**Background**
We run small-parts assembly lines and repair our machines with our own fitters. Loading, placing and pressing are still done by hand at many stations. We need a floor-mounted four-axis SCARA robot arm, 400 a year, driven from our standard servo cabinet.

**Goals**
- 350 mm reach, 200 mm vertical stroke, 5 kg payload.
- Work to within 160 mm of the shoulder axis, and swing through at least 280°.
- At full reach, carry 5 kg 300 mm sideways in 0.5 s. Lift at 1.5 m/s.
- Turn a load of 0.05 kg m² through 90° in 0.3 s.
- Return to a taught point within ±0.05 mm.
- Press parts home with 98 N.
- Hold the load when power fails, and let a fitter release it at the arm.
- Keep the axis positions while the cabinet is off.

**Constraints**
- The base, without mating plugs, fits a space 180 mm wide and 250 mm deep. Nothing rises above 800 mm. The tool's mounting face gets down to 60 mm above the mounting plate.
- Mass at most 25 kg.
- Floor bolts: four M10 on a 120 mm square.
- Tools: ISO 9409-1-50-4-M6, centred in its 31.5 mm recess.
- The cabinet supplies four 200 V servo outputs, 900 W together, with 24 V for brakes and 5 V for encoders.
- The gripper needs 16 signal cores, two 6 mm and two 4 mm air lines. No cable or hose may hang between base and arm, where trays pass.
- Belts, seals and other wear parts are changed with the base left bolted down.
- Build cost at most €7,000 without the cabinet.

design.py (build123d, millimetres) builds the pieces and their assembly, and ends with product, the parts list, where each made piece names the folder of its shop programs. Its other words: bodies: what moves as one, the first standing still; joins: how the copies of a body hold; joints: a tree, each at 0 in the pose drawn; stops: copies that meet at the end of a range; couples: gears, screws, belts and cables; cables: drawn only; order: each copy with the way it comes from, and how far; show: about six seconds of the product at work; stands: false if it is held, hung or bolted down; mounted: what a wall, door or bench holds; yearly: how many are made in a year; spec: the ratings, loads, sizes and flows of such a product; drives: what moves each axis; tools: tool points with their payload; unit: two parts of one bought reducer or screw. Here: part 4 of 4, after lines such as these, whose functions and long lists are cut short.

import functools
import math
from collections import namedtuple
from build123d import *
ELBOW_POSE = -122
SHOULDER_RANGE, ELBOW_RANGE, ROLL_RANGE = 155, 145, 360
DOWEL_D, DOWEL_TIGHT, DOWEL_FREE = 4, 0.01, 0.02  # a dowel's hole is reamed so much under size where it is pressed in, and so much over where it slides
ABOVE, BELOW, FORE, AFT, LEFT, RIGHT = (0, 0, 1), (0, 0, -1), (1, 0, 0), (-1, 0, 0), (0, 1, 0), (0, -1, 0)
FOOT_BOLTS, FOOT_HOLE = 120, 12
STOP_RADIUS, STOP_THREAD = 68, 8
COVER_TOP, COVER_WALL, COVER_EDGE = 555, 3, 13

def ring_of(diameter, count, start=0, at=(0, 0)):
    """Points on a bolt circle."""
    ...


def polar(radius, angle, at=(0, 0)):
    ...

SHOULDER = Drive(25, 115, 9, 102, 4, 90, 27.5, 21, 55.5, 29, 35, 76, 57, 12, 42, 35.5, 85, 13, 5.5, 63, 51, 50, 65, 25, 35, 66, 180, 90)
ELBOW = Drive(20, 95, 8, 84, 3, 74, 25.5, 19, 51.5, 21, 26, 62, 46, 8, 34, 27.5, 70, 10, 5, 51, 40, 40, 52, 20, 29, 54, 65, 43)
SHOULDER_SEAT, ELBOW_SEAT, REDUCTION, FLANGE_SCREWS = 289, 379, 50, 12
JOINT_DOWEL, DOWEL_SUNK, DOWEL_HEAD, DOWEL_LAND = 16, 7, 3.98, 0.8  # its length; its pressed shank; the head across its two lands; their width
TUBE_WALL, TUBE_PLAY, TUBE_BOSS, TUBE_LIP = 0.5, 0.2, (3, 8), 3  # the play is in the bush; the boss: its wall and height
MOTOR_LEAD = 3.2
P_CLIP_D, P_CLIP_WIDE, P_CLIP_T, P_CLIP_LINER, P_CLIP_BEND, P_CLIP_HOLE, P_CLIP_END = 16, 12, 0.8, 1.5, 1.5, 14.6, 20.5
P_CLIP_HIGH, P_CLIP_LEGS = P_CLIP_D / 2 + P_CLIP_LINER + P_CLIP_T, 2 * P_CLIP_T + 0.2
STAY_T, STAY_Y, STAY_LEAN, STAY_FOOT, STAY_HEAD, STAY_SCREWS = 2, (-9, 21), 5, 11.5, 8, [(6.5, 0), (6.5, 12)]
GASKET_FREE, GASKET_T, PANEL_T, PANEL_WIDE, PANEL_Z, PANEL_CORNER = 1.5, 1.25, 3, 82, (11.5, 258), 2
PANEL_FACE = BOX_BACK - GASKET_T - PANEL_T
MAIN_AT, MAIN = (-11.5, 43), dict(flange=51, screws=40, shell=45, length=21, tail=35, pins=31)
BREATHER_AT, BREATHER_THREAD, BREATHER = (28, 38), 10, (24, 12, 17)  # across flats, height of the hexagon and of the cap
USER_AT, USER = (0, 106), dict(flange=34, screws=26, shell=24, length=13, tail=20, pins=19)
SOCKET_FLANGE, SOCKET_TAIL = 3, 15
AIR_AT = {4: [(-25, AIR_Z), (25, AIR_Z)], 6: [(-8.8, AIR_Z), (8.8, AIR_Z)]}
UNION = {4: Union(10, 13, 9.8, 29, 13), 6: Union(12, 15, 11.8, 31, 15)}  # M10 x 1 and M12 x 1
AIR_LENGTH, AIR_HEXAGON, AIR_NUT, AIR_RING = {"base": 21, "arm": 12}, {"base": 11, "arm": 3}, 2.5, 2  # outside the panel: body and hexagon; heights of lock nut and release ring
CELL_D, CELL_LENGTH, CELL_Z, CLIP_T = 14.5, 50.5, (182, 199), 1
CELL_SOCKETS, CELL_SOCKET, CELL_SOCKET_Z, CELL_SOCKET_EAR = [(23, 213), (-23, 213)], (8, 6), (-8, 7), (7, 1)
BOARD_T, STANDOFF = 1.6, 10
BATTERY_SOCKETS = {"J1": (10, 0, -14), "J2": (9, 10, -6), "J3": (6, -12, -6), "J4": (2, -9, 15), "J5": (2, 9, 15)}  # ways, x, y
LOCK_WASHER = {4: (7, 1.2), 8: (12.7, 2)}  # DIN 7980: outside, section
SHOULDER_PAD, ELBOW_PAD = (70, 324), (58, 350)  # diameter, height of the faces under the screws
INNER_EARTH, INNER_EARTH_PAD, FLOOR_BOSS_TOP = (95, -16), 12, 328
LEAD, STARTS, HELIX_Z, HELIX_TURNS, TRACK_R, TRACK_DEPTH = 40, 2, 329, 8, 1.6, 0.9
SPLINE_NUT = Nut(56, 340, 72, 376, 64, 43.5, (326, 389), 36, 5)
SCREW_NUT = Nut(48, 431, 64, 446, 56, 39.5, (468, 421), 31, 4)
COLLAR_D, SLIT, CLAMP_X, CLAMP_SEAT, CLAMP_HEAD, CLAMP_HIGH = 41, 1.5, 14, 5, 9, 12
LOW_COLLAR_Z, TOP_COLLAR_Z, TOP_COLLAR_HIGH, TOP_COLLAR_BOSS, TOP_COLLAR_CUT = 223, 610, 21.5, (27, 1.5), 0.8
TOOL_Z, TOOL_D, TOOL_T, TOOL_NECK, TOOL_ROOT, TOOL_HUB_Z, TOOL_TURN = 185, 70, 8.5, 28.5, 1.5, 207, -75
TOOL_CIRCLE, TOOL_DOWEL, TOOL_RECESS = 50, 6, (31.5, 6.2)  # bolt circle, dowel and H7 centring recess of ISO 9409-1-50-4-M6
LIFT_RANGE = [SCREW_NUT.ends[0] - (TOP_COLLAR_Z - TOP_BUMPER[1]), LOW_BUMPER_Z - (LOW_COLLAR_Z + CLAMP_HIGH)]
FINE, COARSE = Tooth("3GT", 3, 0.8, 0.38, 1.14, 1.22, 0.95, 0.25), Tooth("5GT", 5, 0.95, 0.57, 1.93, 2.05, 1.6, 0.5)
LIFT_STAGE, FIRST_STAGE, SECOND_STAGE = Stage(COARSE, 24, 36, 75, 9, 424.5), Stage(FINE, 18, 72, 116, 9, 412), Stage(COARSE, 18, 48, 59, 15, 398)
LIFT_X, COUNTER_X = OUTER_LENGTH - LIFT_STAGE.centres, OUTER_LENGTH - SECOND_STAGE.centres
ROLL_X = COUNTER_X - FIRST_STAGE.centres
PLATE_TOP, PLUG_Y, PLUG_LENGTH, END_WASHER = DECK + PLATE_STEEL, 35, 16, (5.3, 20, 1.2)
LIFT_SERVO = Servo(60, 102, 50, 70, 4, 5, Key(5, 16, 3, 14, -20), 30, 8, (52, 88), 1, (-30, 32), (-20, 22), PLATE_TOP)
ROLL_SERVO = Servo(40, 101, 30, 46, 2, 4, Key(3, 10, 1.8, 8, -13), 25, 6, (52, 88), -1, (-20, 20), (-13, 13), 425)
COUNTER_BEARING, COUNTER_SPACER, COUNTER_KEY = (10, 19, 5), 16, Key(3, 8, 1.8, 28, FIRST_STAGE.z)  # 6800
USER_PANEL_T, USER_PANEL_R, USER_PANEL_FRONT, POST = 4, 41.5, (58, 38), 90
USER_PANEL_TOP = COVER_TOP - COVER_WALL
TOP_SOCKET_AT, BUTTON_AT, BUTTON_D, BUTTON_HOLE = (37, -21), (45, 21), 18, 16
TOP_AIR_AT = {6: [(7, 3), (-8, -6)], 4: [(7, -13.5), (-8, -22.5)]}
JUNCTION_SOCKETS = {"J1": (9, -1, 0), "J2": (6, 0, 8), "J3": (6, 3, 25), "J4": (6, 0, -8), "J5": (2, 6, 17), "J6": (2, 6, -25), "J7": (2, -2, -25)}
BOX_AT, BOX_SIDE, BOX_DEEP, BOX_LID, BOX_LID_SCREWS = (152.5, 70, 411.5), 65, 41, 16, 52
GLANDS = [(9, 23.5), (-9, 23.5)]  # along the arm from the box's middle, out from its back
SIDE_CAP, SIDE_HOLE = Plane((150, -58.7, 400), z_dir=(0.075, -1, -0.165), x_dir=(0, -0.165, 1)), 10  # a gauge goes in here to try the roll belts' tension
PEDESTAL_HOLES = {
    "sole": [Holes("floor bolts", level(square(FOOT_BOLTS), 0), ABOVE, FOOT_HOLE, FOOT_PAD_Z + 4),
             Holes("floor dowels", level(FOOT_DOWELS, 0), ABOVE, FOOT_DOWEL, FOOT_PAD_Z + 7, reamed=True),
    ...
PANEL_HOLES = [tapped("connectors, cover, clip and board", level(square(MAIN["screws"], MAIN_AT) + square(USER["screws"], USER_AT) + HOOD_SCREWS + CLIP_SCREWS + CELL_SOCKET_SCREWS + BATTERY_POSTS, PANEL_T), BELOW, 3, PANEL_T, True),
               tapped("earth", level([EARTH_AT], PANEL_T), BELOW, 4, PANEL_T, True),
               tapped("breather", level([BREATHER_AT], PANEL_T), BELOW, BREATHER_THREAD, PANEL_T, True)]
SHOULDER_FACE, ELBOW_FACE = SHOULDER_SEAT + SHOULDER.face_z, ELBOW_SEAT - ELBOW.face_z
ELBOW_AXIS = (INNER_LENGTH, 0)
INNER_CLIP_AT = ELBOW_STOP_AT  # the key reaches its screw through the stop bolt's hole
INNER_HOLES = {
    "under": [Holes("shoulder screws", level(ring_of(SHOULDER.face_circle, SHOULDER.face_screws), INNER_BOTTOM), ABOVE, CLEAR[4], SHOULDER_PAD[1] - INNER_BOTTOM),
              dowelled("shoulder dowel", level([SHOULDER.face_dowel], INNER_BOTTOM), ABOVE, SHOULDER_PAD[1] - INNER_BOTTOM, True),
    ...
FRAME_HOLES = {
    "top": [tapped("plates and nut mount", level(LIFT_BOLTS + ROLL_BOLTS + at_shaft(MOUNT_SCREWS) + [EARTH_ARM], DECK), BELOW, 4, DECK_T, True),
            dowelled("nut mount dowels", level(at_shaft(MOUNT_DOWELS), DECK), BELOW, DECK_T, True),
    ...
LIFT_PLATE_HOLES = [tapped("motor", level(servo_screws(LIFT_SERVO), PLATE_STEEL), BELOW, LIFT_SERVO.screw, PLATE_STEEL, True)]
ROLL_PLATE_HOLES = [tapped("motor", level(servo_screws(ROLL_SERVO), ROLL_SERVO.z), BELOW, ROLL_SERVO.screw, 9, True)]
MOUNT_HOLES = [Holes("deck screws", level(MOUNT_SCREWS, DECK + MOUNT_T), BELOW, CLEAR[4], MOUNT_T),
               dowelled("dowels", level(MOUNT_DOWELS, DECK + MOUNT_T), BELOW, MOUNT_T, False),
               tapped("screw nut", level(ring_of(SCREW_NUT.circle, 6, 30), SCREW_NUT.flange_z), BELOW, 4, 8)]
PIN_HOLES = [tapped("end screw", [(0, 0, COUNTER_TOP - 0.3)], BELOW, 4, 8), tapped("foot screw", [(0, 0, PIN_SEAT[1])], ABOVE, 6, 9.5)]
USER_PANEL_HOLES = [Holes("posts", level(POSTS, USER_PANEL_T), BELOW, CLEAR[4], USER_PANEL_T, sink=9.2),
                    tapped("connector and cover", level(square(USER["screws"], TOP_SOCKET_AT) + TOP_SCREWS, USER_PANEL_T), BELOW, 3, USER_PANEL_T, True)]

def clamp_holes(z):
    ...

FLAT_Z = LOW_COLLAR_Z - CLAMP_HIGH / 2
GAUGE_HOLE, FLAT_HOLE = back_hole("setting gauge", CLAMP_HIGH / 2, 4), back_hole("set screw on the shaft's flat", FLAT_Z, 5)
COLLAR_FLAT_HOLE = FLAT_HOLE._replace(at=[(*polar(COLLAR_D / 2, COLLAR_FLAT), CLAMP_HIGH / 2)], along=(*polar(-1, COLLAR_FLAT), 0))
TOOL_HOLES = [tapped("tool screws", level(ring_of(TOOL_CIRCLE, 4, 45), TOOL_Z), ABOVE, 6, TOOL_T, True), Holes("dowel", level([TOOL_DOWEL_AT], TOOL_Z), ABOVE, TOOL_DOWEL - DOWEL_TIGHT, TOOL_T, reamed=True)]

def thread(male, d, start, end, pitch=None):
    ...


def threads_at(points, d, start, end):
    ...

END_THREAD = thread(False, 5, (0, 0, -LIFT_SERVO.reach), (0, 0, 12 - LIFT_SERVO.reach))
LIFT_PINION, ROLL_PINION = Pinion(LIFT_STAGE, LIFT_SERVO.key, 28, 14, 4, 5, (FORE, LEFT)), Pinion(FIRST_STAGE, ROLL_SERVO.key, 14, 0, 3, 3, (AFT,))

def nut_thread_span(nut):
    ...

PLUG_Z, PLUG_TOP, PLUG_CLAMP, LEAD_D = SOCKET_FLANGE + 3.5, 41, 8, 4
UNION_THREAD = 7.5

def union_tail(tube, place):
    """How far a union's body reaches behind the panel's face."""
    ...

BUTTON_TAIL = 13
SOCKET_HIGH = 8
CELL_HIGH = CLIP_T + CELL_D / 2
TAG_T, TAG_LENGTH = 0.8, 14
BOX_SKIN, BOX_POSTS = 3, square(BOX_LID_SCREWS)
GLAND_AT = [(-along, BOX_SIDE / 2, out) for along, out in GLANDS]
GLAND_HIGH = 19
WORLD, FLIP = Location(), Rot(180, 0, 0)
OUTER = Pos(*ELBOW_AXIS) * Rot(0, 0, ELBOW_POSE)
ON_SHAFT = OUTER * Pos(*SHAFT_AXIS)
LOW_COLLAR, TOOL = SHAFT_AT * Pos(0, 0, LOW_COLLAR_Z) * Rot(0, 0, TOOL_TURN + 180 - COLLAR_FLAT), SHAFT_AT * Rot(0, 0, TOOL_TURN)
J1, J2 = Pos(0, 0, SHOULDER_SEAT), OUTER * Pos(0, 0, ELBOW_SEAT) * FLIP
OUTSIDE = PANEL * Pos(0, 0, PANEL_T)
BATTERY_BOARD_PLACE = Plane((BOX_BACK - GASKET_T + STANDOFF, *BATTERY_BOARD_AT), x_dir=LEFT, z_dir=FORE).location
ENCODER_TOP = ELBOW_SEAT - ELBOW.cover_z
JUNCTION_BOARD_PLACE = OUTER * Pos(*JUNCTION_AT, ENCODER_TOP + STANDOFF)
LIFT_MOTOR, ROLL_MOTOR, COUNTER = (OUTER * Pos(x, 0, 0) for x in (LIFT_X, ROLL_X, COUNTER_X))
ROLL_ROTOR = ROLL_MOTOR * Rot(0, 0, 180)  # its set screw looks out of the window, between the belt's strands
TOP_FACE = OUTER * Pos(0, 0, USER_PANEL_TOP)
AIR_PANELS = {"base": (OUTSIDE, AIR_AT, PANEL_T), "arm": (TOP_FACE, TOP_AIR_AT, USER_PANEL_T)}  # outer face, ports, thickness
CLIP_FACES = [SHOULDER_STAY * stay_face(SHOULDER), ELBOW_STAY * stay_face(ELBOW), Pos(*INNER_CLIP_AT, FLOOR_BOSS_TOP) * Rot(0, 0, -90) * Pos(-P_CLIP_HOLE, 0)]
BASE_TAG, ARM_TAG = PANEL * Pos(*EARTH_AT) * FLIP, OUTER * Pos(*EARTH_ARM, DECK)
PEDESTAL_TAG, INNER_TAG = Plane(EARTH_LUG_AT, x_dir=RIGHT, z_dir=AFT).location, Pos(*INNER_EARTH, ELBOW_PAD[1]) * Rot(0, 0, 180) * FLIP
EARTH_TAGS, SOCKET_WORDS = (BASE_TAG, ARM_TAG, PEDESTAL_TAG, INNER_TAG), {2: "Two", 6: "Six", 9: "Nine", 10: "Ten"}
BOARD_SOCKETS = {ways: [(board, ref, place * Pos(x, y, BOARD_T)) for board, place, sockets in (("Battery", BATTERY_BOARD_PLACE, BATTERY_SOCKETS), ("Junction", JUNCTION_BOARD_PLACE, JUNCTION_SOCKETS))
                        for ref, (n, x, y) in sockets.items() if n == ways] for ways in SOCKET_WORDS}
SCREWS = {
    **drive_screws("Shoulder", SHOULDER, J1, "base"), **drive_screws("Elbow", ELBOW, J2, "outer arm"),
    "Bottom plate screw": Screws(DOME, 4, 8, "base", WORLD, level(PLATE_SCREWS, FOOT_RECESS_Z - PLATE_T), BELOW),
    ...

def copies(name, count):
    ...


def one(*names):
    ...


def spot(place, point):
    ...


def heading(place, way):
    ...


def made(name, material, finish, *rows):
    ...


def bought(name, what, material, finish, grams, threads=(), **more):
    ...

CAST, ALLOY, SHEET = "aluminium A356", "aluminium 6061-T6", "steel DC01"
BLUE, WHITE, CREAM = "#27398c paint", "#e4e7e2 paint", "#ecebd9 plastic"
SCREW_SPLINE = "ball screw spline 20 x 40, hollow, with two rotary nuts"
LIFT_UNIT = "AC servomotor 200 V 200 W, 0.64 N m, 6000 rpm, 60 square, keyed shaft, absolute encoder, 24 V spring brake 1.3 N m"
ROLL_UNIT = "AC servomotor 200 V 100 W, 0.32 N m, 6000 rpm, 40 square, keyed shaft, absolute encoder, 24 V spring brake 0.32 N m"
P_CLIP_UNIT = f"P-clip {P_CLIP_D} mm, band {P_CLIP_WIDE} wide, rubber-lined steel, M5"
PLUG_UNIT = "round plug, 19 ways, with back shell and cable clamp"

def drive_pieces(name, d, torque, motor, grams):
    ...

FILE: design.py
def union_pieces(place, tube):
    size = UNION[tube]
    unit = f"push-in bulkhead union for {tube} mm air tube at both ends, M{size.thread} x 1, 10 bar, " + ("long hexagon" if place == "base" else "short hexagon")
    return {**bought(f"{place.title()} air union {tube} mm", unit, "brass", "brass" if place == "base" else "nickel", 2 * size.thread - (0 if place == "base" else 5),
                     [thread(True, size.thread, (0, 0, 0), (0, 0, -UNION_THREAD), 1)]),
            **bought(f"{place.title()} release ring {tube} mm", unit, "acetal", "#2a5fd0 plastic", 0.3),
            **bought(f"Bulkhead lock nut {tube} mm", f"lock nut of the {tube} mm bulkhead union, M{size.thread} x 1, {size.flats} across flats", "brass", "nickel", 1.6, [thread(False, size.thread, (0, 0, 0), (0, 0, AIR_NUT), 1)])}


def standoff_piece(name, m, length, stud):
    return bought(name, f"male-female hexagon standoff M{m} x {length} + {stud}", "brass" if m < 4 else "steel", "brass" if m < 4 else "zinc steel", round(length * m * m / 55, 1),
                  [thread(True, m, (0, 0, 0), (0, 0, -stud)), thread(False, m, (0, 0, length), (0, 0, length - 2 * m - 0.5))])


def pinion_piece(name, p, grams):
    s, at = p.stage, Vector(0, 0, p.screw_z)
    return bought(name, f"timing pulley {s.form.name}, {s.small} teeth, no backlash, {s.wide} mm belt, bore {p.key.shaft}, keyway", "aluminium 6061", "aluminium", grams,
                  [thread(False, p.thread, at + Vector(way) * p.hub / 2, at + Vector(way) * (p.bears_at(way) + 0.2 * (way == FORE))) for way in p.ways])


def key_piece(name, key):
    return bought(name, f"parallel key DIN6885 A {key.wide} x {key.wide} x {key.long}, steel C45", "steel C45", "bright steel", round(key.wide ** 2 * key.long / 136.5, 2))


def lock_washer_piece(name, m, grams):
    outside, thick = LOCK_WASHER[m]
    return bought(name, f"spring lock washer M{m}, DIN 7980, square section, {m + 0.1} x {outside} x {thick}", "spring steel", "zinc steel", grams)


def belt_piece(name, s):
    return bought(name, f"timing belt round-tooth {s.form.pitch} mm, {s.wide} wide, endless, {s.length} long, {s.teeth} teeth, {s.form.name}", "rubber", "black rubber",
                  round(s.length * s.wide * s.form.pitch / 1300, 1), flexible=True)


PIECES = {
    **made("Pedestal", CAST, BLUE, *[row for rows in PEDESTAL_HOLES.values() for row in rows]),
    **made("Bottom plate", SHEET, "zinc steel"), **made("Connector panel", SHEET, "zinc steel", *PANEL_HOLES), **made("Panel gasket", "rubber NBR", "black rubber"),
    **made("Battery cover", SHEET, "zinc steel"), **made("Battery board", "FR4", "green"), **made("Junction board", "FR4", "green"),
    **drive_pieces("Shoulder", SHOULDER, 39, "400 W, 1.4 N m", (1428, 420, 200, 164, 168, 120, 17)),
    **drive_pieces("Elbow", ELBOW, 25, "200 W, 0.75 N m", (938, 276, 120, 89, 103, 72, 11)),
    **bought("Encoder readhead", "absolute encoder readhead, 5 V, serial, with battery-backed turn counter", "FR4", "green", 2),
    **made("Shoulder hub", ALLOY, "aluminium"), **made("Inner arm", CAST, WHITE, *INNER_HOLES["under"], *INNER_HOLES["top"]),
    **made("Cable bush", "acetal (POM)", "white plastic"), **made("Shoulder cable bush", "acetal (POM)", "white plastic"),
    **bought("Joint dowel", f"ground dowel pin with a diamond head, shank {DOWEL_D} m6 x {DOWEL_SUNK} as ISO8734, head {DOWEL_HEAD} x {JOINT_DOWEL - DOWEL_SUNK}", "hardened steel", "bright steel", 1.2),
    **bought("P-clip band", P_CLIP_UNIT, "zinc steel", "zinc steel", 6.8), **bought("P-clip liner", P_CLIP_UNIT, "rubber", "black rubber", 1.7, flexible=True),
    "Clip nut": {"bought": "ISO4032 M5", "finish": "zinc steel"}, **bought("Lead sleeve", "rubber grommet sleeve 3.2 x 5", "rubber", "black rubber", 0.1),
    **lock_washer_piece("Earth lock washer", 4, 0.2), **lock_washer_piece("Stop bolt washer", STOP_THREAD, 1.1),
    **made("Stop block", "mild steel S235", "zinc steel"), **made("Stop pad", "TPU", "black rubber"), **made("Shoulder lid", "ABS", CREAM), **made("Elbow lid", "ABS", CREAM),
    **bought("Elbow seal", "V-ring face seal V-90A, for a seat of 88 to 93, fitted 9 high", "rubber NBR", "black rubber", 13),
    **made("Outer arm", CAST, WHITE, *[row for rows in FRAME_HOLES.values() for row in rows]), **made("Cover", "ABS", CREAM),
    **bought("Side cap", "blanking plug with pull tab, for a 10 mm hole", "silicone rubber", "#e3d9a8 rubber", 1),
    **bought("Cover insert", "brass heat-set insert M3 x 6", "brass", "brass", 0.3, [thread(False, 3, (0, 0, 0), (0, 0, 6))]),
    **bought("Shaft", SCREW_SPLINE, "hardened steel", "bright steel", 540),
    **bought("Spline nut housing", SCREW_SPLINE, "bearing steel", "bright steel", 330),
    **bought("Spline nut", SCREW_SPLINE, "bearing steel", "bright steel", 520, threads_at(ring_of(SPLINE_NUT.pulley_circle, 6), SPLINE_NUT.thread, *nut_thread_span(SPLINE_NUT))),
    **bought("Screw nut housing", SCREW_SPLINE, "bearing steel", "bright steel", 140),
    **bought("Screw nut", SCREW_SPLINE, "bearing steel", "bright steel", 320, threads_at(ring_of(SCREW_NUT.pulley_circle, 6), SCREW_NUT.thread, *nut_thread_span(SCREW_NUT))),
    **made("Roll pulley", ALLOY, "aluminium"), **made("Lift pulley", ALLOY, "aluminium"), **made("Nut mount", ALLOY, "aluminium", *MOUNT_HOLES),
    "Mount dowel": {"bought": "ISO2338 4x14"}, "Tool dowel": {"bought": "ISO2338 6x16"},
    **made("Lift motor plate", "mild steel S235", "zinc steel", *LIFT_PLATE_HOLES), **made("Roll motor plate", ALLOY, "aluminium", *ROLL_PLATE_HOLES),
    "Motor plate washer": {"bought": "ISO7089 M4", "finish": "zinc steel"},
    "Outboard bearing inner ring": {"bought": "BEARING 688"}, "Outboard bearing outer ring": {"bought": "BEARING 688"},
    **bought("Lift motor", LIFT_UNIT, "aluminium and steel", "black paint", 1100), **bought("Lift motor shaft", LIFT_UNIT, "steel", "bright steel", 330, [END_THREAD]),
    **bought("Roll motor", ROLL_UNIT, "aluminium and steel", "black paint", 560), **bought("Roll motor shaft", ROLL_UNIT, "steel", "bright steel", 140),
    **pinion_piece("Lift motor pulley", LIFT_PINION, 48), **pinion_piece("Roll motor pulley", ROLL_PINION, 5.5),
    **bought("Middle pulley", f"timing pulley {FINE.name}, {FIRST_STAGE.large} teeth, no backlash, {FIRST_STAGE.wide} mm belt, no hub or flanges, bore {COUNTER_KEY.shaft}, keyway", "aluminium 6061", "aluminium", 76),
    **key_piece("Lift key", LIFT_SERVO.key), **key_piece("Roll key", ROLL_SERVO.key), **key_piece("Middle key", COUNTER_KEY),
    **belt_piece("Lift belt", LIFT_STAGE), **belt_piece("First roll belt", FIRST_STAGE), **belt_piece("Second roll belt", SECOND_STAGE),
    **made("Countershaft pin", "steel C45", "blackened steel", *PIN_HOLES), **made("Countershaft", ALLOY, "aluminium"), **made("Bearing spacer", "free-cutting steel 11SMnPb30", "blackened steel"),
    "Counter bearing inner ring": {"bought": "BEARING 6800"}, "Counter bearing outer ring": {"bought": "BEARING 6800"},
    **bought("Pin washer", "large washer M6, 6.4 x 18 x 1.6", "steel", "zinc steel", 2.8), **bought("Lift motor end washer", "penny washer M5, 5.3 x 20 x 1.2", "steel", "zinc steel", 2.7),
    **bought("Countershaft washer", "large washer M4, 4.3 x 12 x 1", "steel", "zinc steel", 0.8),
    **made("User panel", "aluminium 5052-H32", "aluminium", *USER_PANEL_HOLES), **made("Receptacle spacer", "aluminium 5052-H32", "aluminium"),
    **made("Box bracket", "mild steel S235", "zinc steel"), "Junction box nut": {"bought": "ISO4032 M4", "finish": "zinc steel"},
    **made("Top collar", "steel C45", "nickel", *clamp_holes(TOP_COLLAR_HIGH - CLAMP_HIGH / 2)), **made("Lower collar", "steel C45", "nickel", *clamp_holes(CLAMP_HIGH / 2), GAUGE_HOLE, COLLAR_FLAT_HOLE),
    **made("Tool flange", "steel C45", "nickel", *TOOL_HOLES, *clamp_holes(FLAT_Z), FLAT_HOLE),
    **made("Top bumper", "rubber NBR", "#c8902a rubber"), **made("Lower bumper", "rubber NBR", "black rubber"),
    **bought("Shaft plug", "tube plug for a 14 mm bore", "rubber", "black rubber", 2),
    **bought("Main receptacle", "round receptacle, size 28, 31 ways, 250 V 13 A, square flange", "aluminium", "black paint", 95),
    **bought("Breather", "breather plug with sintered filter, M10 x 1, 24 across flats", "brass", "brass", 60, [thread(True, BREATHER_THREAD, (0, 0, 0), (0, 0, -PANEL_T))]),
    **bought("Base user receptacle", "round receptacle, 19 ways, metal shell, square flange", "zinc", "nickel", 40),
    **bought("Arm user receptacle", "round receptacle, 19 ways, plastic shell, square flange", "PA6", "black plastic", 18, [thread(True, USER["shell"], (0, 0, USER["length"]), (0, 0, PLUG_Z), 1)]),
    **bought("User plug", PLUG_UNIT, "PA6", "black plastic", 22, [thread(False, USER["shell"], (0, 0, PLUG_Z), (0, 0, USER["length"]), 1)]), **bought("User plug clamp", PLUG_UNIT, "steel", "zinc steel", 9),
    **bought("User plug screw", PLUG_UNIT, "steel", "zinc steel", 0.2),
    **{name: piece for place in AIR_LENGTH for tube in AIR_AT for name, piece in union_pieces(place, tube).items()},
    **bought("Brake release button", "flush push button 16 mm, momentary, gold contacts, 24 V 0.1 A", "stainless steel", "#b9b9bd plastic", 10, [thread(True, BUTTON_HOLE, (0, 0, 0), (0, 0, -BUTTON_TAIL), 1)]),
    **bought("Button nut", "panel nut M16 x 1", "brass", "nickel", 3, [thread(False, BUTTON_HOLE, (0, 0, 0), (0, 0, 3), 1)]),
    **bought("Backup cell", "primary cell ER14505, 3.6 V, with fuse, lead and plug", "steel", "#7a3fa0 plastic", 18), **bought("Cell clip", "clip for two AA cells", "PA6", "black plastic", 3, flexible=True),
    **bought("Cell socket", "keyed panel socket with pigtail, 2 ways, 2 A", "PA6", "white plastic", 1.5), **bought("Earth tag", "ring terminal M4, 1.5 mm2", "copper", "tin", 0.8),
    **standoff_piece("Battery board standoff", 3, STANDOFF, PANEL_T), **standoff_piece("Junction board standoff", 3, STANDOFF, 6), **standoff_piece("Panel post", 4, POST, 6),
    **{name: piece for ways, word in SOCKET_WORDS.items()
       for name, piece in bought(f"{word}-way socket", f"keyed 2 mm header and plug, {ways} ways, 2 A", "PA6", "white plastic", ways / 10).items()},
    **bought("Junction box", "junction box 65 x 65 with terminal strip", "PC", "#bfc5cd plastic", 70,
             threads_at(BOX_POSTS, 3, BOX_DEEP, BOX_DEEP - 10) + [thread(False, 12, (x, y, z), (x, y - BOX_SKIN, z)) for x, y, z in GLAND_AT]),
    **bought("Junction box lid", "lid for junction box 65 x 65", "PC", "#bfc5cd plastic", 28),
    **bought("Cable gland", "cable gland M12 x 1.5, for 3 to 6 mm", "PA6", "#7f8796 plastic", 4, [thread(True, 12, (0, 0, 0), (0, 0, -7))]),
    **{name: {"bought": f"{s.standard} M{s.m}x{s.length}", "finish": "blackened steel" if s.body == "shaft" else "zinc steel"} for name, s in SCREWS.items()},
}

SOCKET_COPIES = {(board, ref): f"{word}-way socket-{k + 1}" for ways, word in SOCKET_WORDS.items() for k, (board, ref, _) in enumerate(BOARD_SOCKETS[ways])}


def sockets_on(board):
    return [name for (on, _), name in SOCKET_COPIES.items() if on == board]


def union(place, tube, k):
    """A union with its two release rings."""
    return [f"{place} air union {tube} mm-{k}", *(f"{place} release ring {tube} mm-{k + end}" for end in (0, 2))]


def union_nut(place, tube, k):
    return f"Bulkhead lock nut {tube} mm-{k + 2 * (place == 'Arm')}"


def unions(place):
    return [copy for tube in UNION for k in (1, 2) for copy in (*union(place, tube, k), union_nut(place, tube, k))]


def drive_parts(name, *parts):
    return one(*[f"{name} {part}" for part in parts])


ROTOR = ("reducer input", "rotor hub", "magnet ring", "bearing inner ring", "encoder ring")
BODIES = {
    "base": one("Pedestal"),
    "shoulder rotor": drive_parts("Shoulder", *ROTOR),
    "inner arm": [*one("Inner arm", "Shoulder reducer output", "Shoulder hub", "Shoulder face O-ring", "Elbow face O-ring", "Elbow reducer output", "Stop block", "Shoulder lid", "Elbow lid", "Elbow seal"),
                  *one("Cable bush", "Shoulder cable bush", "Stop bolt washer"), "Stop pad-1", "Stop pad-2", "Earth tag-4", "Earth lock washer-4", "Joint dowel-3", "Joint dowel-4", "P-clip band-3", "P-clip liner-3"],
    "outer arm": [*one("Outer arm", "Cover", "Spline nut housing", "Screw nut housing", "Nut mount", "Lift motor plate", "Lift motor", "Lift belt", "Roll motor plate", "Roll motor", "First roll belt",
                       "Second roll belt", "Countershaft pin", "Junction board", "User panel", "Brake release button", "Button nut", "Receptacle spacer", "Arm user receptacle", "User plug", "User plug clamp", "Box bracket",
                       "Junction box", "Junction box lid", "Lower bumper", "Side cap", "Bearing spacer", "Countershaft washer", "Pin washer", "Outboard bearing outer ring"),
                  *drive_parts("Elbow", "reducer housing", "motor housing", "stator", "windings", "bearing outer ring", "housing O-ring", "encoder cover", "cable tube", "harness stay"),
                  *copies("Cover insert", 2), "Mount dowel-1", "Joint dowel-5", *copies("Counter bearing inner ring", 2), *copies("Junction board standoff", 2), *copies("Panel post", 3), *copies("Cable gland", 2), *copies("User plug screw", 2),
                  *sockets_on("Junction"), *unions("Arm"), "Encoder readhead-2", "Lead sleeve-2", *copies("Junction box nut", 2), "Earth tag-2", "Earth lock washer-2", "Stop pad-3", "Stop pad-4",
                  "Joint dowel-2", "P-clip band-2", "P-clip liner-2", "Clip nut-2", *copies("Motor plate washer", 8)],
    "elbow rotor": drive_parts("Elbow", *ROTOR),
    "spline nut": one("Spline nut", "Roll pulley"),
    "shaft": one("Shaft", "Top bumper", "Top collar", "Shaft plug", "Lower collar", "Tool flange", "Tool dowel"),
    "screw nut": one("Screw nut", "Lift pulley"),
    "lift rotor": one("Lift motor shaft", "Lift key", "Lift motor pulley", "Lift motor end washer"),
    "roll rotor": one("Roll motor shaft", "Roll key", "Roll motor pulley", "Outboard bearing inner ring"),
    "countershaft": [*one("Countershaft", "Middle key", "Middle pulley"), *copies("Counter bearing outer ring", 2)],
}
for screw_name, row in SCREWS.items():
    BODIES[row.body] += copies(screw_name, len(row.at))


def drive_joins(name, k):
    bonded = (("stator", "motor housing"), ("magnet ring", "rotor hub"), ("bearing inner ring", "rotor hub"), ("encoder ring", "rotor hub"), ("cable tube", "encoder cover"), ("bearing outer ring", "motor housing"))
    return [*[[*drive_parts(name, *pair), "glue"] for pair in bonded], [f"Lead sleeve-{k}", f"{name} encoder cover-1", "press"]]


def hinge(name, on, moves, place, z, **more):
    return {"name": name, "type": "hinge", "on": on, "moves": moves, "at": spot(place, (0, 0, z)), "axis": ABOVE, **more}


def put(names, way=ABOVE, travel=40, place=WORLD):
    return {"put": one(names) if isinstance(names, str) else names, "from": heading(place, way), "travel": travel}


def screw_in(name, sunk=12):
    s = SCREWS[name]
    return put(copies(name, len(s.at)), s.head, s.length + sunk, s.place)


def first(*names):
    return {"put": one(*names)}


def group(name, steps, way=ABOVE, travel=60, place=WORLD):
    return [{"group": name, "steps": steps}, put([f"@{name}"], way, travel, place)]


def belt_on(name):
    """On the bench, an endless belt is looped round its small pulley. It goes into the arm with that pulley, and meets the large one, which has no flange on that side, end on."""
    return {"put": one(name), "in_place": "wound"}


def earth_steps(name, k, sunk=12):
    place = EARTH_TAGS[k - 1]
    return [put([f"Earth tag-{k}"], ABOVE, sunk, place), put([f"Earth lock washer-{k}"], ABOVE, sunk, place), screw_in(f"{name} earth screw", sunk)]


def clip(k):
    return [f"P-clip band-{k}", f"P-clip liner-{k}"]


def stay_steps(name, screw, k):
    face = CLIP_FACES[k - 1]
    return [first(f"{name} harness stay"), put(clip(k), ABOVE, 10, face), screw_in(screw), put([f"Clip nut-{k}"], BELOW, 10, face)]


def drive_steps(name, d, place, k):
    """The motor's lead is fed through the housing's floor with the stator, and through the sleeve as the encoder cover goes on."""
    part = functools.partial(drive_parts, name)
    return [{"put": part("reducer housing", "reducer output", "reducer input")},
            *group(f"{name} rotor", [{"put": part("rotor hub")}, put(part("magnet ring"), ABOVE, 30, place)], BELOW, 20, place),
            screw_in(f"{name} rotor screw"),
            *group(f"{name} stator", [{"put": part("motor housing")}, put(part("bearing inner ring", "bearing outer ring"), ABOVE, 80, place), put(part("stator", "windings"), ABOVE, 70, place),
                                      put(part("housing O-ring"), ABOVE, 15, place)], BELOW, 90, place),
            put(part("encoder ring"), BELOW, 15, place),
            *group(f"{name} encoder", [{"put": part("encoder cover")}, put([f"Encoder readhead-{k}"], ABOVE, 25, place), screw_in(f"{name} readhead screw"),
                                       put([f"Lead sleeve-{k}"], BELOW, 8, place), put(part("cable tube"), ABOVE, 30, place)], BELOW, 130, place),
            screw_in(f"{name} encoder cover screw"),
            *group(f"{name} stay", stay_steps(name, "Base clip screw" if d is SHOULDER else "Outer arm clip screw", k), BELOW, 15, place), screw_in(f"{name} stay screw")]


def board_steps(board, place):
    return [first(f"{board} board"), put(sockets_on(board), ABOVE, 15, place)]


LIFT_MOTOR_STEPS = [first("Lift motor plate"), put(one("Lift motor", "Lift motor shaft"), ABOVE, 45), screw_in("Lift motor screw"), put("Lift key", FORE, 10, OUTER), put("Lift motor pulley", BELOW, 35),
                    screw_in("Lift set screw"), screw_in("Lift second set screw"), put("Lift motor end washer", BELOW, 10), screw_in("Lift motor end screw"), belt_on("Lift belt")]
ROLL_MOTOR_STEPS = [first("Roll motor plate"), put(one("Outboard bearing inner ring", "Outboard bearing outer ring"), ABOVE, 40),
                    *group("roll pinion", [first("Roll motor pulley"), screw_in("Roll set screw"), belt_on("First roll belt")], FORE, 35, OUTER),
                    *group("roll servo", [first("Roll motor", "Roll motor shaft"), put("Roll key", FORE, 10, ROLL_ROTOR)], ABOVE, 40), screw_in("Roll motor screw")]


def union_steps(place, frame):
    return [step for tube in (6, 4) for k in (1, 2) for step in (put(union(place, tube, k), ABOVE, 25, frame), put([union_nut(place, tube, k)], BELOW, 20, frame))]


def counter_bearing(k):
    return put([f"Counter bearing inner ring-{k}", f"Counter bearing outer ring-{k}"], BELOW, 35)


OUTER_ARM_STEPS = [
    first("Outer arm"), put(["Stop pad-3"], LEFT, 10, OUTER), put(["Stop pad-4"], RIGHT, 10, OUTER), put("Lower bumper", BELOW, 15), put("Mount dowel", ABOVE, 20), put(["Joint dowel-5"], ABOVE, 20), put(["Joint dowel-2"], BELOW, 30),
    *group("elbow drive", drive_steps("Elbow", ELBOW, J2, 2), BELOW, 160), screw_in("Elbow flange screw"),
    put(one("Spline nut housing", "Spline nut"), ABOVE, 115), screw_in("Spline nut screw"), put("Roll pulley", ABOVE, 55), screw_in("Roll pulley screw"),
    *group("intermediate unit", [first("Countershaft"), counter_bearing(2), put("Bearing spacer", BELOW, 30), counter_bearing(1), put("Middle key", FORE, 10, OUTER), put("Middle pulley", ABOVE, 20),
                                 put("Countershaft pin", BELOW, 35), put("Countershaft washer", ABOVE, 10), screw_in("Countershaft screw"), belt_on("Second roll belt")], ABOVE, 55),
    put("Pin washer", BELOW, 10), screw_in("Pin screw"),
    *group("roll motor", ROLL_MOTOR_STEPS, ABOVE, 60), *group("lift motor", LIFT_MOTOR_STEPS, ABOVE, 70),
    *group("lift nut", [first("Nut mount"), put(one("Screw nut housing", "Screw nut"), ABOVE, 35), screw_in("Screw nut screw"), put("Lift pulley", BELOW, 20), screw_in("Lift pulley screw")], ABOVE, 45),
    screw_in("Nut mount screw"), put(copies("Motor plate washer", 8), ABOVE, 10), screw_in("Motor plate screw"),  # the lift pulley goes down into its belt's loop; then the motors are drawn back to tension the belts
    put("Side cap", ABOVE, 12, OUTER * SIDE_CAP.location),
    put("Shaft", BELOW, 340),  # top end first, pushing the maker's transfer sleeves out of the nuts; the screw nut spins onto its tracks
    *earth_steps("Arm", 2), put(copies("Junction board standoff", 2), ABOVE, 15),
    *group("junction board", board_steps("Junction", JUNCTION_BOARD_PLACE), ABOVE, 20), screw_in("Junction board screw"), put(copies("Panel post", 3), ABOVE, 15),
    *group("user panel", [first("User panel"), *union_steps("Arm", OUTER), put("Brake release button", ABOVE, 20), put("Button nut", BELOW, 15),
                          put("Receptacle spacer", ABOVE, 10), put("Arm user receptacle", ABOVE, 25), screw_in("Top receptacle screw")], ABOVE, 30), screw_in("User panel screw"),
]
ORDER = [
    first("Pedestal"), screw_in("Shoulder stop bolt"), *earth_steps("Pedestal", 3), put(["Joint dowel-1"], ABOVE, 30),
    *group("shoulder drive", drive_steps("Shoulder", SHOULDER, J1, 1), ABOVE, 200), screw_in("Shoulder flange screw"),
    put("Shoulder face O-ring", ABOVE, 15), put("Shoulder hub", ABOVE, 30),
    *group("inner arm", [first("Inner arm"), put(["Joint dowel-3"], BELOW, 20), put(["Joint dowel-4"], ABOVE, 25), {"put": clip(3), "path": [[-INNER_CLIP_AT[0], 0, 0], [0, 0, 40]]},
                         {"put": one("Inner arm clip screw"), "path": [[0, 0, 11], [-INNER_CLIP_AT[0], 0, 0], [0, 0, 30]]},
                         put("Shoulder cable bush", ABOVE, 50), put("Cable bush", BELOW, 50),
                         {"put": ["Earth tag-4"], "path": [[0, 0, -8], [20, 12, 0], [0, 0, -35]]}, *earth_steps("Inner arm", 4, 45)[1:], put("Stop block", BELOW, 10), screw_in("Stop block screw"),
                         put(["Stop pad-1"], LEFT, 10), put(["Stop pad-2"], RIGHT, 10), put("Stop bolt washer", ABOVE, 10), screw_in("Elbow stop bolt"),
                         put("Elbow seal", ABOVE, 15), put("Elbow face O-ring", ABOVE, 15)], ABOVE, 40),
    screw_in("Shoulder output screw"),
    *group("outer arm", OUTER_ARM_STEPS, ABOVE, 80), screw_in("Elbow output screw"),
    put("Panel gasket", AFT, 10),
    *group("connector panel", [first("Connector panel"), put("Breather", AFT, 15), put("Main receptacle", AFT, 25), put("Base user receptacle", AFT, 25), screw_in("Receptacle screw"), *union_steps("Base", OUTSIDE),
                               put(copies("Cell socket", 2), AFT, 15), screw_in("Cell socket screw"), *earth_steps("Base", 1), put(copies("Battery board standoff", 4), FORE, 10),
                               *group("battery board", board_steps("Battery", BATTERY_BOARD_PLACE), FORE, 20), screw_in("Battery board screw")], AFT, 35),
    screw_in("Panel screw"), put("Cell clip", AFT, 10), screw_in("Cell clip screw"), put(copies("Backup cell", 2), AFT, 20), put("Battery cover", AFT, 30), screw_in("Battery cover screw"),
    put("Bottom plate", BELOW, 15), screw_in("Bottom plate screw"),
    put("Shoulder lid", ABOVE, 12), screw_in("Shoulder lid screw"), put("Elbow lid", BELOW, 10), screw_in("Elbow lid screw"),
    *group("cover", [first("Cover"), put(copies("Cover insert", 2), BELOW, 20)], ABOVE, 220), screw_in("Cover screw", 45), screw_in("Cover top screw"),
    put("Top bumper", ABOVE, 40), put("Top collar", ABOVE, 35), screw_in("Top collar screw"), put("Shaft plug", ABOVE, 15),
    put("Lower collar", BELOW, 55), screw_in("Lower collar set screw"), screw_in("Lower collar screw"), *group("tool flange", [first("Tool flange"), put("Tool dowel", BELOW, 15)], BELOW, 45),
    screw_in("Tool flange set screw"), screw_in("Tool flange screw"),
    *group("junction box", [first("Box bracket"), put("Junction box", LEFT, 15, OUTER), screw_in("Junction box screw", 45), put(copies("Junction box nut", 2), RIGHT, 10, OUTER),
                            put(copies("Cable gland", 2), ABOVE, 15)], LEFT, 45, OUTER), screw_in("Bracket screw"),
    put([*one("User plug", "User plug clamp"), *copies("User plug screw", 2)], ABOVE, 20), put("Junction box lid", LEFT, 15, OUTER), screw_in("Junction lid screw"),
]

# The trunk and the user's lead each have a served copper screen and a loose PTFE sleeve, which bear the twist where an extruded sheath would not.
# The air tubes lie across the bundle, and keep both 5 mm from the motors' cores. All this fills 33% of the shoulder's tube and 51% of the elbow's.
# It is laid straight with both joints at mid-range, with 10 mm of slack between clips, and twists freely over 280 mm at the shoulder and 240 mm at the elbow.
# Each line has its place in the bundle: diameter, x, y
LANES = {"air 1": (6, 1.7, 4.7), "air 2": (6, -1.7, -0.3), "air 3": (4, 5.1, -3.1), "air 4": (4, -3.3, -5), "trunk": (4.6, 5.6, 1.1), "user": (5, 1.2, -5.4),
         "elbow motor": (MOTOR_LEAD, -5.2, 3.7), "lift motor": (MOTOR_LEAD, -2.8, 5.7), "roll motor": (MOTOR_LEAD, -6.4, 0.7), "earth": (2.2, 2.2, -1.9), "inner earth": (2.2, -6.5, -2.2)}
HARNESS_BEND, HARNESS_BOW = 22, (25, -22)  # the bundle leaves the shoulder and comes to the elbow at these angles to the inner arm


def way(body, place, *points):
    """Points of a cable, each with the direction in which it runs there."""
    return [[body, spot(place, point), heading(place, along)] for point, along in points]


def on_base(*points):
    return way("base", WORLD, *points)


def on_arm(*points):
    return way("outer arm", OUTER, *points)


def at_socket(board, ref, along):
    body, place, sockets = ("base", BATTERY_BOARD_PLACE, BATTERY_SOCKETS) if board == "Battery" else ("outer arm", JUNCTION_BOARD_PLACE, JUNCTION_SOCKETS)
    return way(body, place, ((*sockets[ref][1:], BOARD_T + SOCKET_HIGH), along))


def in_bundle(lane, body, place, *stations):
    """A line's points. Each station of the bundle is its middle, its direction, and the way its x points."""
    return [point for at, along, across in stations for point in way(body, place * Plane(at, x_dir=across, z_dir=along).location, ((*LANES[lane][1:], 0), ABOVE))]


def through_clip(middle, along, across):
    return [(Vector(middle) + Vector(along) * side * (P_CLIP_WIDE / 2 + 1), along, across) for side in (-1, 1)]


def through_shoulder(lane):
    """As far as the inner arm's clip."""
    out, cover, z = (*polar(1, HARNESS_BOW[0]), 0), SHOULDER_SEAT + SHOULDER.cover_z, FLOOR_BOSS_TOP + P_CLIP_HIGH
    lean, upright = polar(1, 90 - STAY_LEAN)
    return [*in_bundle(lane, "base", WORLD, *through_clip((0, 0, cover - SHOULDER.clip_z), (lean, 0, upright), out), ((0, 0, cover - TUBE_BOSS[1]), ABOVE, out)),
            *in_bundle(lane, "inner arm", WORLD, ((0, 0, z - HARNESS_BEND), ABOVE, out), ((*polar(HARNESS_BEND, HARNESS_BOW[0]), z), out, BELOW),
                       *through_clip((INNER_CLIP_AT[0], P_CLIP_HOLE, z), FORE, BELOW))]


def through_joints(lane):
    back, z = (*polar(1, HARNESS_BOW[1]), 0), ELBOW_PAD[1] + 4
    lean, upright = polar(1, 90 + STAY_LEAN)
    return [*through_shoulder(lane),
            *in_bundle(lane, "inner arm", WORLD, ((*polar(-HARNESS_BEND, HARNESS_BOW[1], ELBOW_AXIS), z - HARNESS_BEND), back, BELOW), ((*ELBOW_AXIS, z), ABOVE, back)),
            *in_bundle(lane, "outer arm", OUTER, ((0, 0, ENCODER_TOP + TUBE_BOSS[1]), ABOVE, back), *through_clip((0, 0, ENCODER_TOP + ELBOW.clip_z), (lean, 0, upright), back))]


def from_main(y, z):
    return on_base(((PANEL_FACE + SOCKET_TAIL, y - MAIN_AT[0], MAIN_AT[1] + z), FORE))

def servo_plug(x, servo, k, up=0):
    return on_arm(((x - PLUG_LENGTH / 2, servo.way * PLUG_Y, servo.z + servo.plugs[k] + up), FORE))


def motor_lead(body, place, d):
    return way(body, place, ((*d.lead_at, d.cover_z - 4), ABOVE), ((*d.lead_at, d.stack_z - d.coil), ABOVE))


def at_readhead(body, place, d):
    return way(body, place, ((0, -d.track_r, d.cover_z - 1), ABOVE))


def at_tag(body, place, along):
    return way(body, place, ((TAG_LENGTH, 0, 1.8), along))


def cable(d, finish, *runs):
    return {"d": d, "finish": finish, "through": [point for run in runs for point in run]}


def air_line(lane, tube, k, bow):
    """From the inner release ring of one union to that of the other."""
    start, end = (-union_tail(tube, place) - AIR_RING for place in AIR_PANELS)
    return cable(tube, "#2a5fd0 plastic", way("base", OUTSIDE, ((*AIR_AT[tube][k], start), BELOW)), on_base(bow), through_joints(lane),
                 way("outer arm", TOP_FACE, ((*TOP_AIR_AT[tube][k], end), ABOVE)))


def cell_leads(z, socket, ref):
    """The cell's own lead to its socket under the battery cover, and that socket's pigtail to the board."""
    (x, y), (back, front), side = socket, CELL_SOCKET_Z, math.copysign(1, socket[0])
    end = side * (CELL_LENGTH / 2 + 1.2)
    return [cable(1.6, "red plastic", way("base", OUTSIDE, ((end, z, CELL_HIGH), LEFT), ((end, CELL_Z[1] + 4, CELL_HIGH - 1), LEFT), ((x, y - 2, front - 2), (-side * 0.3, 1, 0)))),
            cable(1.6, "red plastic", way("base", OUTSIDE, ((x, y, back), BELOW)), on_base(((-84, -side * 17, 192), BELOW), ((-84, -side * 12, 176), BELOW)), at_socket("Battery", ref, BELOW))]


MOTOR_WIRE, SIGNAL_WIRE, EARTH_WIRE = "black plastic", "grey plastic", "#9ac020 plastic"
TRUNK_D, EARTH_D = LANES["trunk"][0], LANES["earth"][0]
GLAND_TOP = (BOX_AT[0] + GLANDS[0][0], BOX_AT[1] + GLANDS[0][1], BOX_AT[2] + BOX_SIDE / 2 + GLAND_HIGH)
PLUG_MOUTH = COVER_TOP + PLUG_TOP + PLUG_CLAMP

# Rails, all from the controller's cabinet through the main receptacle (250 V, 13 A a pin):
#   four three-phase servo outputs, 200 V: shoulder 2.8 A (8.4 peak), elbow 1.6 A (4.8), lift 1.6 A (4.8), roll 0.9 A (2.7); each has three cores and an earth, 0.5 mm2, 600 V, 1.3 across
#   5 V, 0.6 A: four absolute encoders on one twisted serial pair; battery board, then the shoulder's lead and the trunk (four pairs, 0.2 mm2), then the junction board and a lead to each of the other three
#   screen: of the trunk and of every encoder's lead, on a pin of its own in each socket and in the main receptacle; it is earthed in the cabinet, and carries no current
#   3.6 V, 0.1 mA: two cells, through the battery board's diodes into the same leads, keep the turn counts; the controller reads each cell on a sense line of its own
#   24 V, 0.55 A: the brakes in the lift and roll motors, on one pair of the trunk. Each channel of the stop circuit switches one pole, and both are read back at every stop,
#     so the pair is dead unless the brakes are to open, and one core chafed to earth or to its neighbour cannot hold them open
#   5 V, 5 mA: the release button is only an input. The controller opens the brakes on a fresh press with the servos off, for as long as it is held, and does not start while it reads closed
#   earth: four wires of 1.5 mm2, each from a pin of its own to one tag: connector panel, pedestal, inner arm, outer arm
# The stop button and its two contactors are in the cabinet. The drives brake each axis to rest; then the contactors cut the drives' mains supply, and both poles of the brakes.
# Nothing lies between a drive and its motor but a relay that drops out and shorts the three phases: at a stop, a fault of a drive or a failure of the supply it brakes shoulder and elbow.
# The stop circuit also watches each axis's speed against the way left to its limit, and trips if the axis could no longer stop. The fuses are in the cabinet too.
# The user has 19 signal cores of 0.08 mm2 from receptacle to receptacle, whose screen ends on the earthed shell of the one in the base, and four air lines. There is no fan.
# The cores are threaded with their crimped contacts bare, and the plugs' shells go on afterwards.
# The motor leads and the user lead part at keyed in-line plugs, which hang on them, are reached with the cover off, and are not drawn
CABLES = [
    cable(MOTOR_LEAD, MOTOR_WIRE, from_main(-12, 3), on_base(((-52, -12, 70), (0.6, -0.1, 0.8)), ((-40, -8, 150), ABOVE)), motor_lead("base", J1, SHOULDER)),
    cable(MOTOR_LEAD, MOTOR_WIRE, from_main(-8, -9), on_base(((-49, -2, 74), (0.8, -0.1, 0.6))), through_joints("elbow motor"),
          on_arm(((14, 10, 543), (0.9, -0.3, 0.1)), ((23, -17, 498), (-0.3, -0.4, -0.9))), motor_lead("outer arm", J2, ELBOW)),
    cable(MOTOR_LEAD, MOTOR_WIRE, from_main(0, -3), on_base(((-48, 3, 58), (0.8, 0.2, 0.6))), through_joints("lift motor"),
          on_arm(((2, 9, 518), (0.6, 0.5, 0.7)), ((43, 25, 509), (0.9, 0.1, -0.4)), ((75, 33, 493), (0.9, -0.2, -0.3))), servo_plug(LIFT_X, LIFT_SERVO, 0, -2)),
    cable(MOTOR_LEAD, MOTOR_WIRE, from_main(-3, -13), on_base(((-12, -1, 73), (0.9, 0, 0.5))), through_joints("roll motor"),
          on_arm(((-12, -6, 521), (-0.4, -0.9, 0.3)), ((-7, -35, 516), (0.4, -0.5, -0.8)), ((12, -46, 494), (0.8, -0.1, -0.6))), servo_plug(ROLL_X, ROLL_SERVO, 0, -2)),
    cable(TRUNK_D, SIGNAL_WIRE, from_main(4, 12), on_base(((-76, 17, 97), ABOVE), ((-73, 11, 119), (-0.1, -0.5, 0.9))), at_socket("Battery", "J1", BELOW)),
    cable(3, SIGNAL_WIRE, at_socket("Battery", "J3", ABOVE), on_base(((-60, -20, 158), (1, -0.2, 0.5))), at_readhead("base", J1, SHOULDER)),
    cable(TRUNK_D, SIGNAL_WIRE, at_socket("Battery", "J2", ABOVE), on_base(((-65, 11, 123), (0.8, 0.1, -0.6)), ((-17, 30, 81), (0.9, -0.4, 0))), through_joints("trunk"),
          on_arm(((12, 3, 526), (0.6, 0.5, 0.6)), ((12, 22, 542), (-0.6, 0.7, 0.4)), ((-26, 27, 538), (-0.7, -0.4, -0.6))), at_socket("Junction", "J1", BELOW)),
    cable(3, SIGNAL_WIRE, at_socket("Junction", "J2", ABOVE), on_arm(((-2, 23, 504), (0.8, 0.4, -0.4))), at_readhead("outer arm", J2, ELBOW)),
    cable(3, SIGNAL_WIRE, at_socket("Junction", "J3", ABOVE), on_arm(((-8, 26, 518), (1, 0, 0.7)), ((45, 33, 523), (1, 0.1, 0))), servo_plug(LIFT_X, LIFT_SERVO, 1)),
    cable(3, SIGNAL_WIRE, at_socket("Junction", "J4", ABOVE), on_arm(((-14, -24, 505), (0.6, -0.4, 0.7)), ((12, -28, 520), (1, -0.1, 0.2))), servo_plug(ROLL_X, ROLL_SERVO, 1)),
    cable(2, MOTOR_WIRE, at_socket("Junction", "J5", ABOVE), on_arm(((-2, 27, 492), (1, 0.2, 0)), ((48, 37, 488), (1, 0.1, 0)), ((80, 38, 491), FORE)), servo_plug(LIFT_X, LIFT_SERVO, 0, 3)),
    cable(2, SIGNAL_WIRE, at_socket("Junction", "J6", ABOVE), on_arm(((-23, -12, 521), (0, 0.5, 0.9)), ((-10, 7, 531), (0.8, 0.5, 0.1)), ((23, 23, 526), (0.9, 0, 0.4)),
                                                                       ((BUTTON_AT[0] - 6, BUTTON_AT[1] + 4, USER_PANEL_TOP - BUTTON_TAIL), ABOVE))),
    cable(2, MOTOR_WIRE, at_socket("Junction", "J7", ABOVE), on_arm(((-12, -36, 492), (0.8, -0.6, 0)), ((8, -43, 492), FORE)), servo_plug(ROLL_X, ROLL_SERVO, 0, 3)),
    cable(LANES["user"][0], SIGNAL_WIRE, on_base(((PANEL_FACE + SOCKET_TAIL, *USER_AT), FORE), ((-74, 9, 89), (0.5, 0.5, -0.7)), ((-5, 6, 47), (0.6, -0.7, 0.4))), through_joints("user"),
          on_arm(((5, -7, 527), (0.7, -0.2, 0.6)), ((*TOP_SOCKET_AT, COVER_TOP - SOCKET_TAIL - 2), (0.8, -0.3, 0.6)))),
    air_line("air 1", 6, 0, ((-12, 8, 84), (0.7, -0.2, 0.6))), air_line("air 2", 6, 1, ((-9, 14, 63), (0.7, -0.4, 0.6))),
    air_line("air 3", 4, 0, ((-4, 18, 75), (0.8, -0.2, 0.5))), air_line("air 4", 4, 1, ((-17, -9, 85), (0.9, 0.4, 0.3))),
    *cell_leads(CELL_Z[0], CELL_SOCKETS[0], "J4"), *cell_leads(CELL_Z[1], CELL_SOCKETS[1], "J5"),
    cable(EARTH_D, EARTH_WIRE, from_main(12, 8), on_base(((-70, 29, 85), ABOVE), ((-76, 24, 190), ABOVE), ((-91, -4, 227), (-0.4, -0.9, 0.2)), ((-103, -17, 226), AFT)), at_tag("base", BASE_TAG, AFT)),
    cable(EARTH_D, EARTH_WIRE, from_main(14, 2), on_base(((-64, 29, 85), ABOVE), ((-72, 8, 170), ABOVE), ((-98, -1, 195), (-1, 0.1, 0.2))), at_tag("base", PEDESTAL_TAG, AFT)),
    cable(EARTH_D, EARTH_WIRE, from_main(-13, -5), on_base(((-34, -6, 75), (0.8, 0, 0.5))), through_shoulder("inner earth"),
          way("inner arm", WORLD, ((72, 8, 346), (0.5, -0.8, 0.2)), ((73, -11, 348), (0.5, -0.9, 0))), at_tag("inner arm", INNER_TAG, AFT)),
    cable(EARTH_D, EARTH_WIRE, from_main(6, -7), on_base(((-10, -5, 62), (1, 0.3, 0))), through_joints("earth"),
          on_arm(((12, -2, 525), (1, 0.2, 0.2)), ((33, 14, 500), (0.2, 0.1, -1)), ((42, 45, 472), (-0.1, 0.1, -1)), ((46, 58, 447), (0, 0, -1))), at_tag("outer arm", ARM_TAG, AFT)),
    cable(LEAD_D, "#2c2426 rubber", on_arm(((*TOP_SOCKET_AT, PLUG_MOUTH - 22), ABOVE), ((*TOP_SOCKET_AT, PLUG_MOUTH), ABOVE)),
          on_arm(((35, -5, 635), (-0.1, 0.6, 0.8)), ((32, 25, 658), (-0.1, 1.0, 0.3)), ((30, 69, 652), (0.0, 0.9, -0.3)),
                 ((35, 113, 620), (0.2, 0.6, -0.7)), ((52, 133, 581), (0.5, 0.3, -0.8)), ((86, 137, 539), (0.8, -0.2, -0.6)), ((123, 121, 518), (0.8, -0.6, -0.3)), ((146, 99, 514), (0.6, -0.6, -0.6))),
          on_arm(((*GLAND_TOP[:2], GLAND_TOP[2] + 22), BELOW), (GLAND_TOP, BELOW), ((*GLAND_TOP[:2], BOX_AT[2] + 20), BELOW), ((GLAND_TOP[0], BOX_AT[1] + 10, BOX_AT[2] - 7), BELOW))),
]

LIFT_RATIO, ROLL_RATIO = LIFT_STAGE.large / LIFT_STAGE.small, FIRST_STAGE.large * SECOND_STAGE.large / (FIRST_STAGE.small * SECOND_STAGE.small)
LIFT_FORCE = round(0.64 * LIFT_RATIO * 2 * math.pi / (LEAD / 1000) * 0.87)
ROLL_TORQUE = round(0.32 * ROLL_RATIO * 0.94, 1)

product = {
    "name": "Four-axis SCARA robot, 350 mm reach",
    "yearly": 400,
    "pieces": PIECES,
    "bodies": BODIES,
    "joins": [*drive_joins("Shoulder", 1), *drive_joins("Elbow", 2),
              *[[bush, "Inner arm-1", "snap"] for bush in one("Cable bush", "Shoulder cable bush")], ["Elbow seal-1", "Inner arm-1", "press"],
              *[[pin, on, "press"] for pin, on in zip(copies("Joint dowel", 5), one("Pedestal", "Outer arm", "Inner arm", "Inner arm", "Outer arm"))],
              *[[f"Stop pad-{k}", on, "glue"] for k, on in ((1, "Stop block-1"), (2, "Stop block-1"), (3, "Outer arm-1"), (4, "Outer arm-1"))],
              *[[insert, "Cover-1", "press"] for insert in copies("Cover insert", 2)], [*one("Mount dowel", "Outer arm"), "press"],
              *[[piece, "Countershaft-1", "glue"] for piece in (*copies("Counter bearing outer ring", 2), "Middle pulley-1")], [*one("Outboard bearing outer ring", "Roll motor plate"), "glue"],
              *[[socket, f"{board} board-1", "solder"] for (board, _), socket in SOCKET_COPIES.items()], *[[cell, "Cell clip-1", "snap"] for cell in copies("Backup cell", 2)],
              *[[clamp, "Shaft-1", "clamp"] for clamp in one("Top collar", "Lower collar", "Tool flange")],
              *[[*one(a, b), "press"] for a, b in (("Side cap", "Outer arm"), ("Lower bumper", "Outer arm"), ("Top bumper", "Shaft"), ("Shaft plug", "Shaft"), ("Tool dowel", "Tool flange"))]],
    "joints": [hinge("shoulder", "base", "inner arm", WORLD, SHOULDER_FACE, range=[-SHOULDER_RANGE, SHOULDER_RANGE]),
               hinge("elbow", "inner arm", "outer arm", OUTER, ELBOW_FACE, range=[-ELBOW_RANGE - ELBOW_POSE, ELBOW_RANGE - ELBOW_POSE]),
               hinge("roll", "outer arm", "spline nut", ON_SHAFT, SPLINE_NUT.flange_z, range=[-ROLL_RANGE, ROLL_RANGE]),
               {"name": "lift", "type": "slide", "on": "spline nut", "moves": "shaft", "at": spot(ON_SHAFT, (0, 0, SPLINE_NUT.flange_z)), "axis": ABOVE, "range": LIFT_RANGE},
               hinge("shoulder rotor", "base", "shoulder rotor", J1, SHOULDER.stack_z), hinge("elbow rotor", "outer arm", "elbow rotor", J2, ELBOW.stack_z),
               hinge("screw nut", "outer arm", "screw nut", ON_SHAFT, SCREW_NUT.flange_z), hinge("lift rotor", "outer arm", "lift rotor", LIFT_MOTOR, LIFT_SERVO.z),
               hinge("countershaft", "outer arm", "countershaft", COUNTER, SECOND_STAGE.z), hinge("roll rotor", "outer arm", "roll rotor", ROLL_MOTOR, ROLL_SERVO.z)],
    "stops": [{"joint": "lift", "at": LIFT_RANGE[0], "between": one("Top bumper", "Screw nut")}, {"joint": "lift", "at": LIFT_RANGE[1], "between": one("Lower collar", "Lower bumper")}],
    "couples": [{"follows": "shoulder rotor", "drive": "shoulder", "ratio": -REDUCTION, "between": drive_parts("Shoulder", "reducer input", "reducer output"), "unit": True},
                {"follows": "elbow rotor", "drive": "elbow", "ratio": REDUCTION, "between": drive_parts("Elbow", "reducer input", "reducer output"), "unit": True},
                {"follows": "screw nut", "drive": "lift", "ratio": -360 / LEAD, "between": one("Screw nut", "Shaft"), "unit": True},
                {"follows": "lift rotor", "drive": "screw nut", "between": one("Lift motor pulley", "Lift pulley"), "belt": "Lift belt-1"},
                {"follows": "countershaft", "drive": "roll", "between": one("Countershaft", "Roll pulley"), "belt": "Second roll belt-1"},
                {"follows": "roll rotor", "drive": "countershaft", "between": one("Roll motor pulley", "Middle pulley"), "belt": "First roll belt-1"}],
    "drives": [{"joint": "shoulder", "by": drive_parts("Shoulder", "stator", "magnet ring"), "rated": 39, "peak": 98, "speed": 670, "brake": False},
               {"joint": "elbow", "by": drive_parts("Elbow", "stator", "magnet ring"), "rated": 25, "peak": 56, "speed": 780, "brake": False},
               {"joint": "lift", "by": one("Lift motor", "Lift motor shaft"), "rated": LIFT_FORCE, "peak": 3 * LIFT_FORCE, "speed": 2000, "brake": True, "with": "roll"},
               {"joint": "roll", "by": one("Roll motor", "Roll motor shaft"), "rated": ROLL_TORQUE, "peak": round(3 * ROLL_TORQUE, 1), "speed": 2400, "brake": True}],
    "tools": [{"on": "Tool flange-1", "at": spot(TOOL, (0, 0, TOOL_Z)), "payload_kg": 5}],
    "cables": CABLES,
    "order": ORDER,
    "show": [{"move": {"shoulder": -25, "elbow": 60, "lift": 50}, "seconds": 0.9}, {"move": {"lift": -125}, "seconds": 0.6}, {"move": {"lift": 60}, "seconds": 0.6},
             {"move": {"shoulder": 35, "elbow": 185, "roll": 180}, "seconds": 1.4}, {"move": {"lift": -125}, "seconds": 0.6}, {"move": {"lift": 60}, "seconds": 0.6},
             {"move": {"shoulder": 0, "elbow": 0, "roll": 0, "lift": 0}, "seconds": 1.4}],
    "stands": False,
    "mounted": ["Pedestal-1"],
    "spec": {"grams": 22500,
             "volts": 200, "watts": 900, "mates": [["Pedestal-1", f"holes {FOOT_BOLTS}"], ["Tool flange-1", f"PCD {TOOL_CIRCLE}"]],
             "loads": [{"on": "Tool flange-1", "newtons": 98, "way": ABOVE, "at": spot(TOOL, (0, 0, TOOL_Z))}]},
}
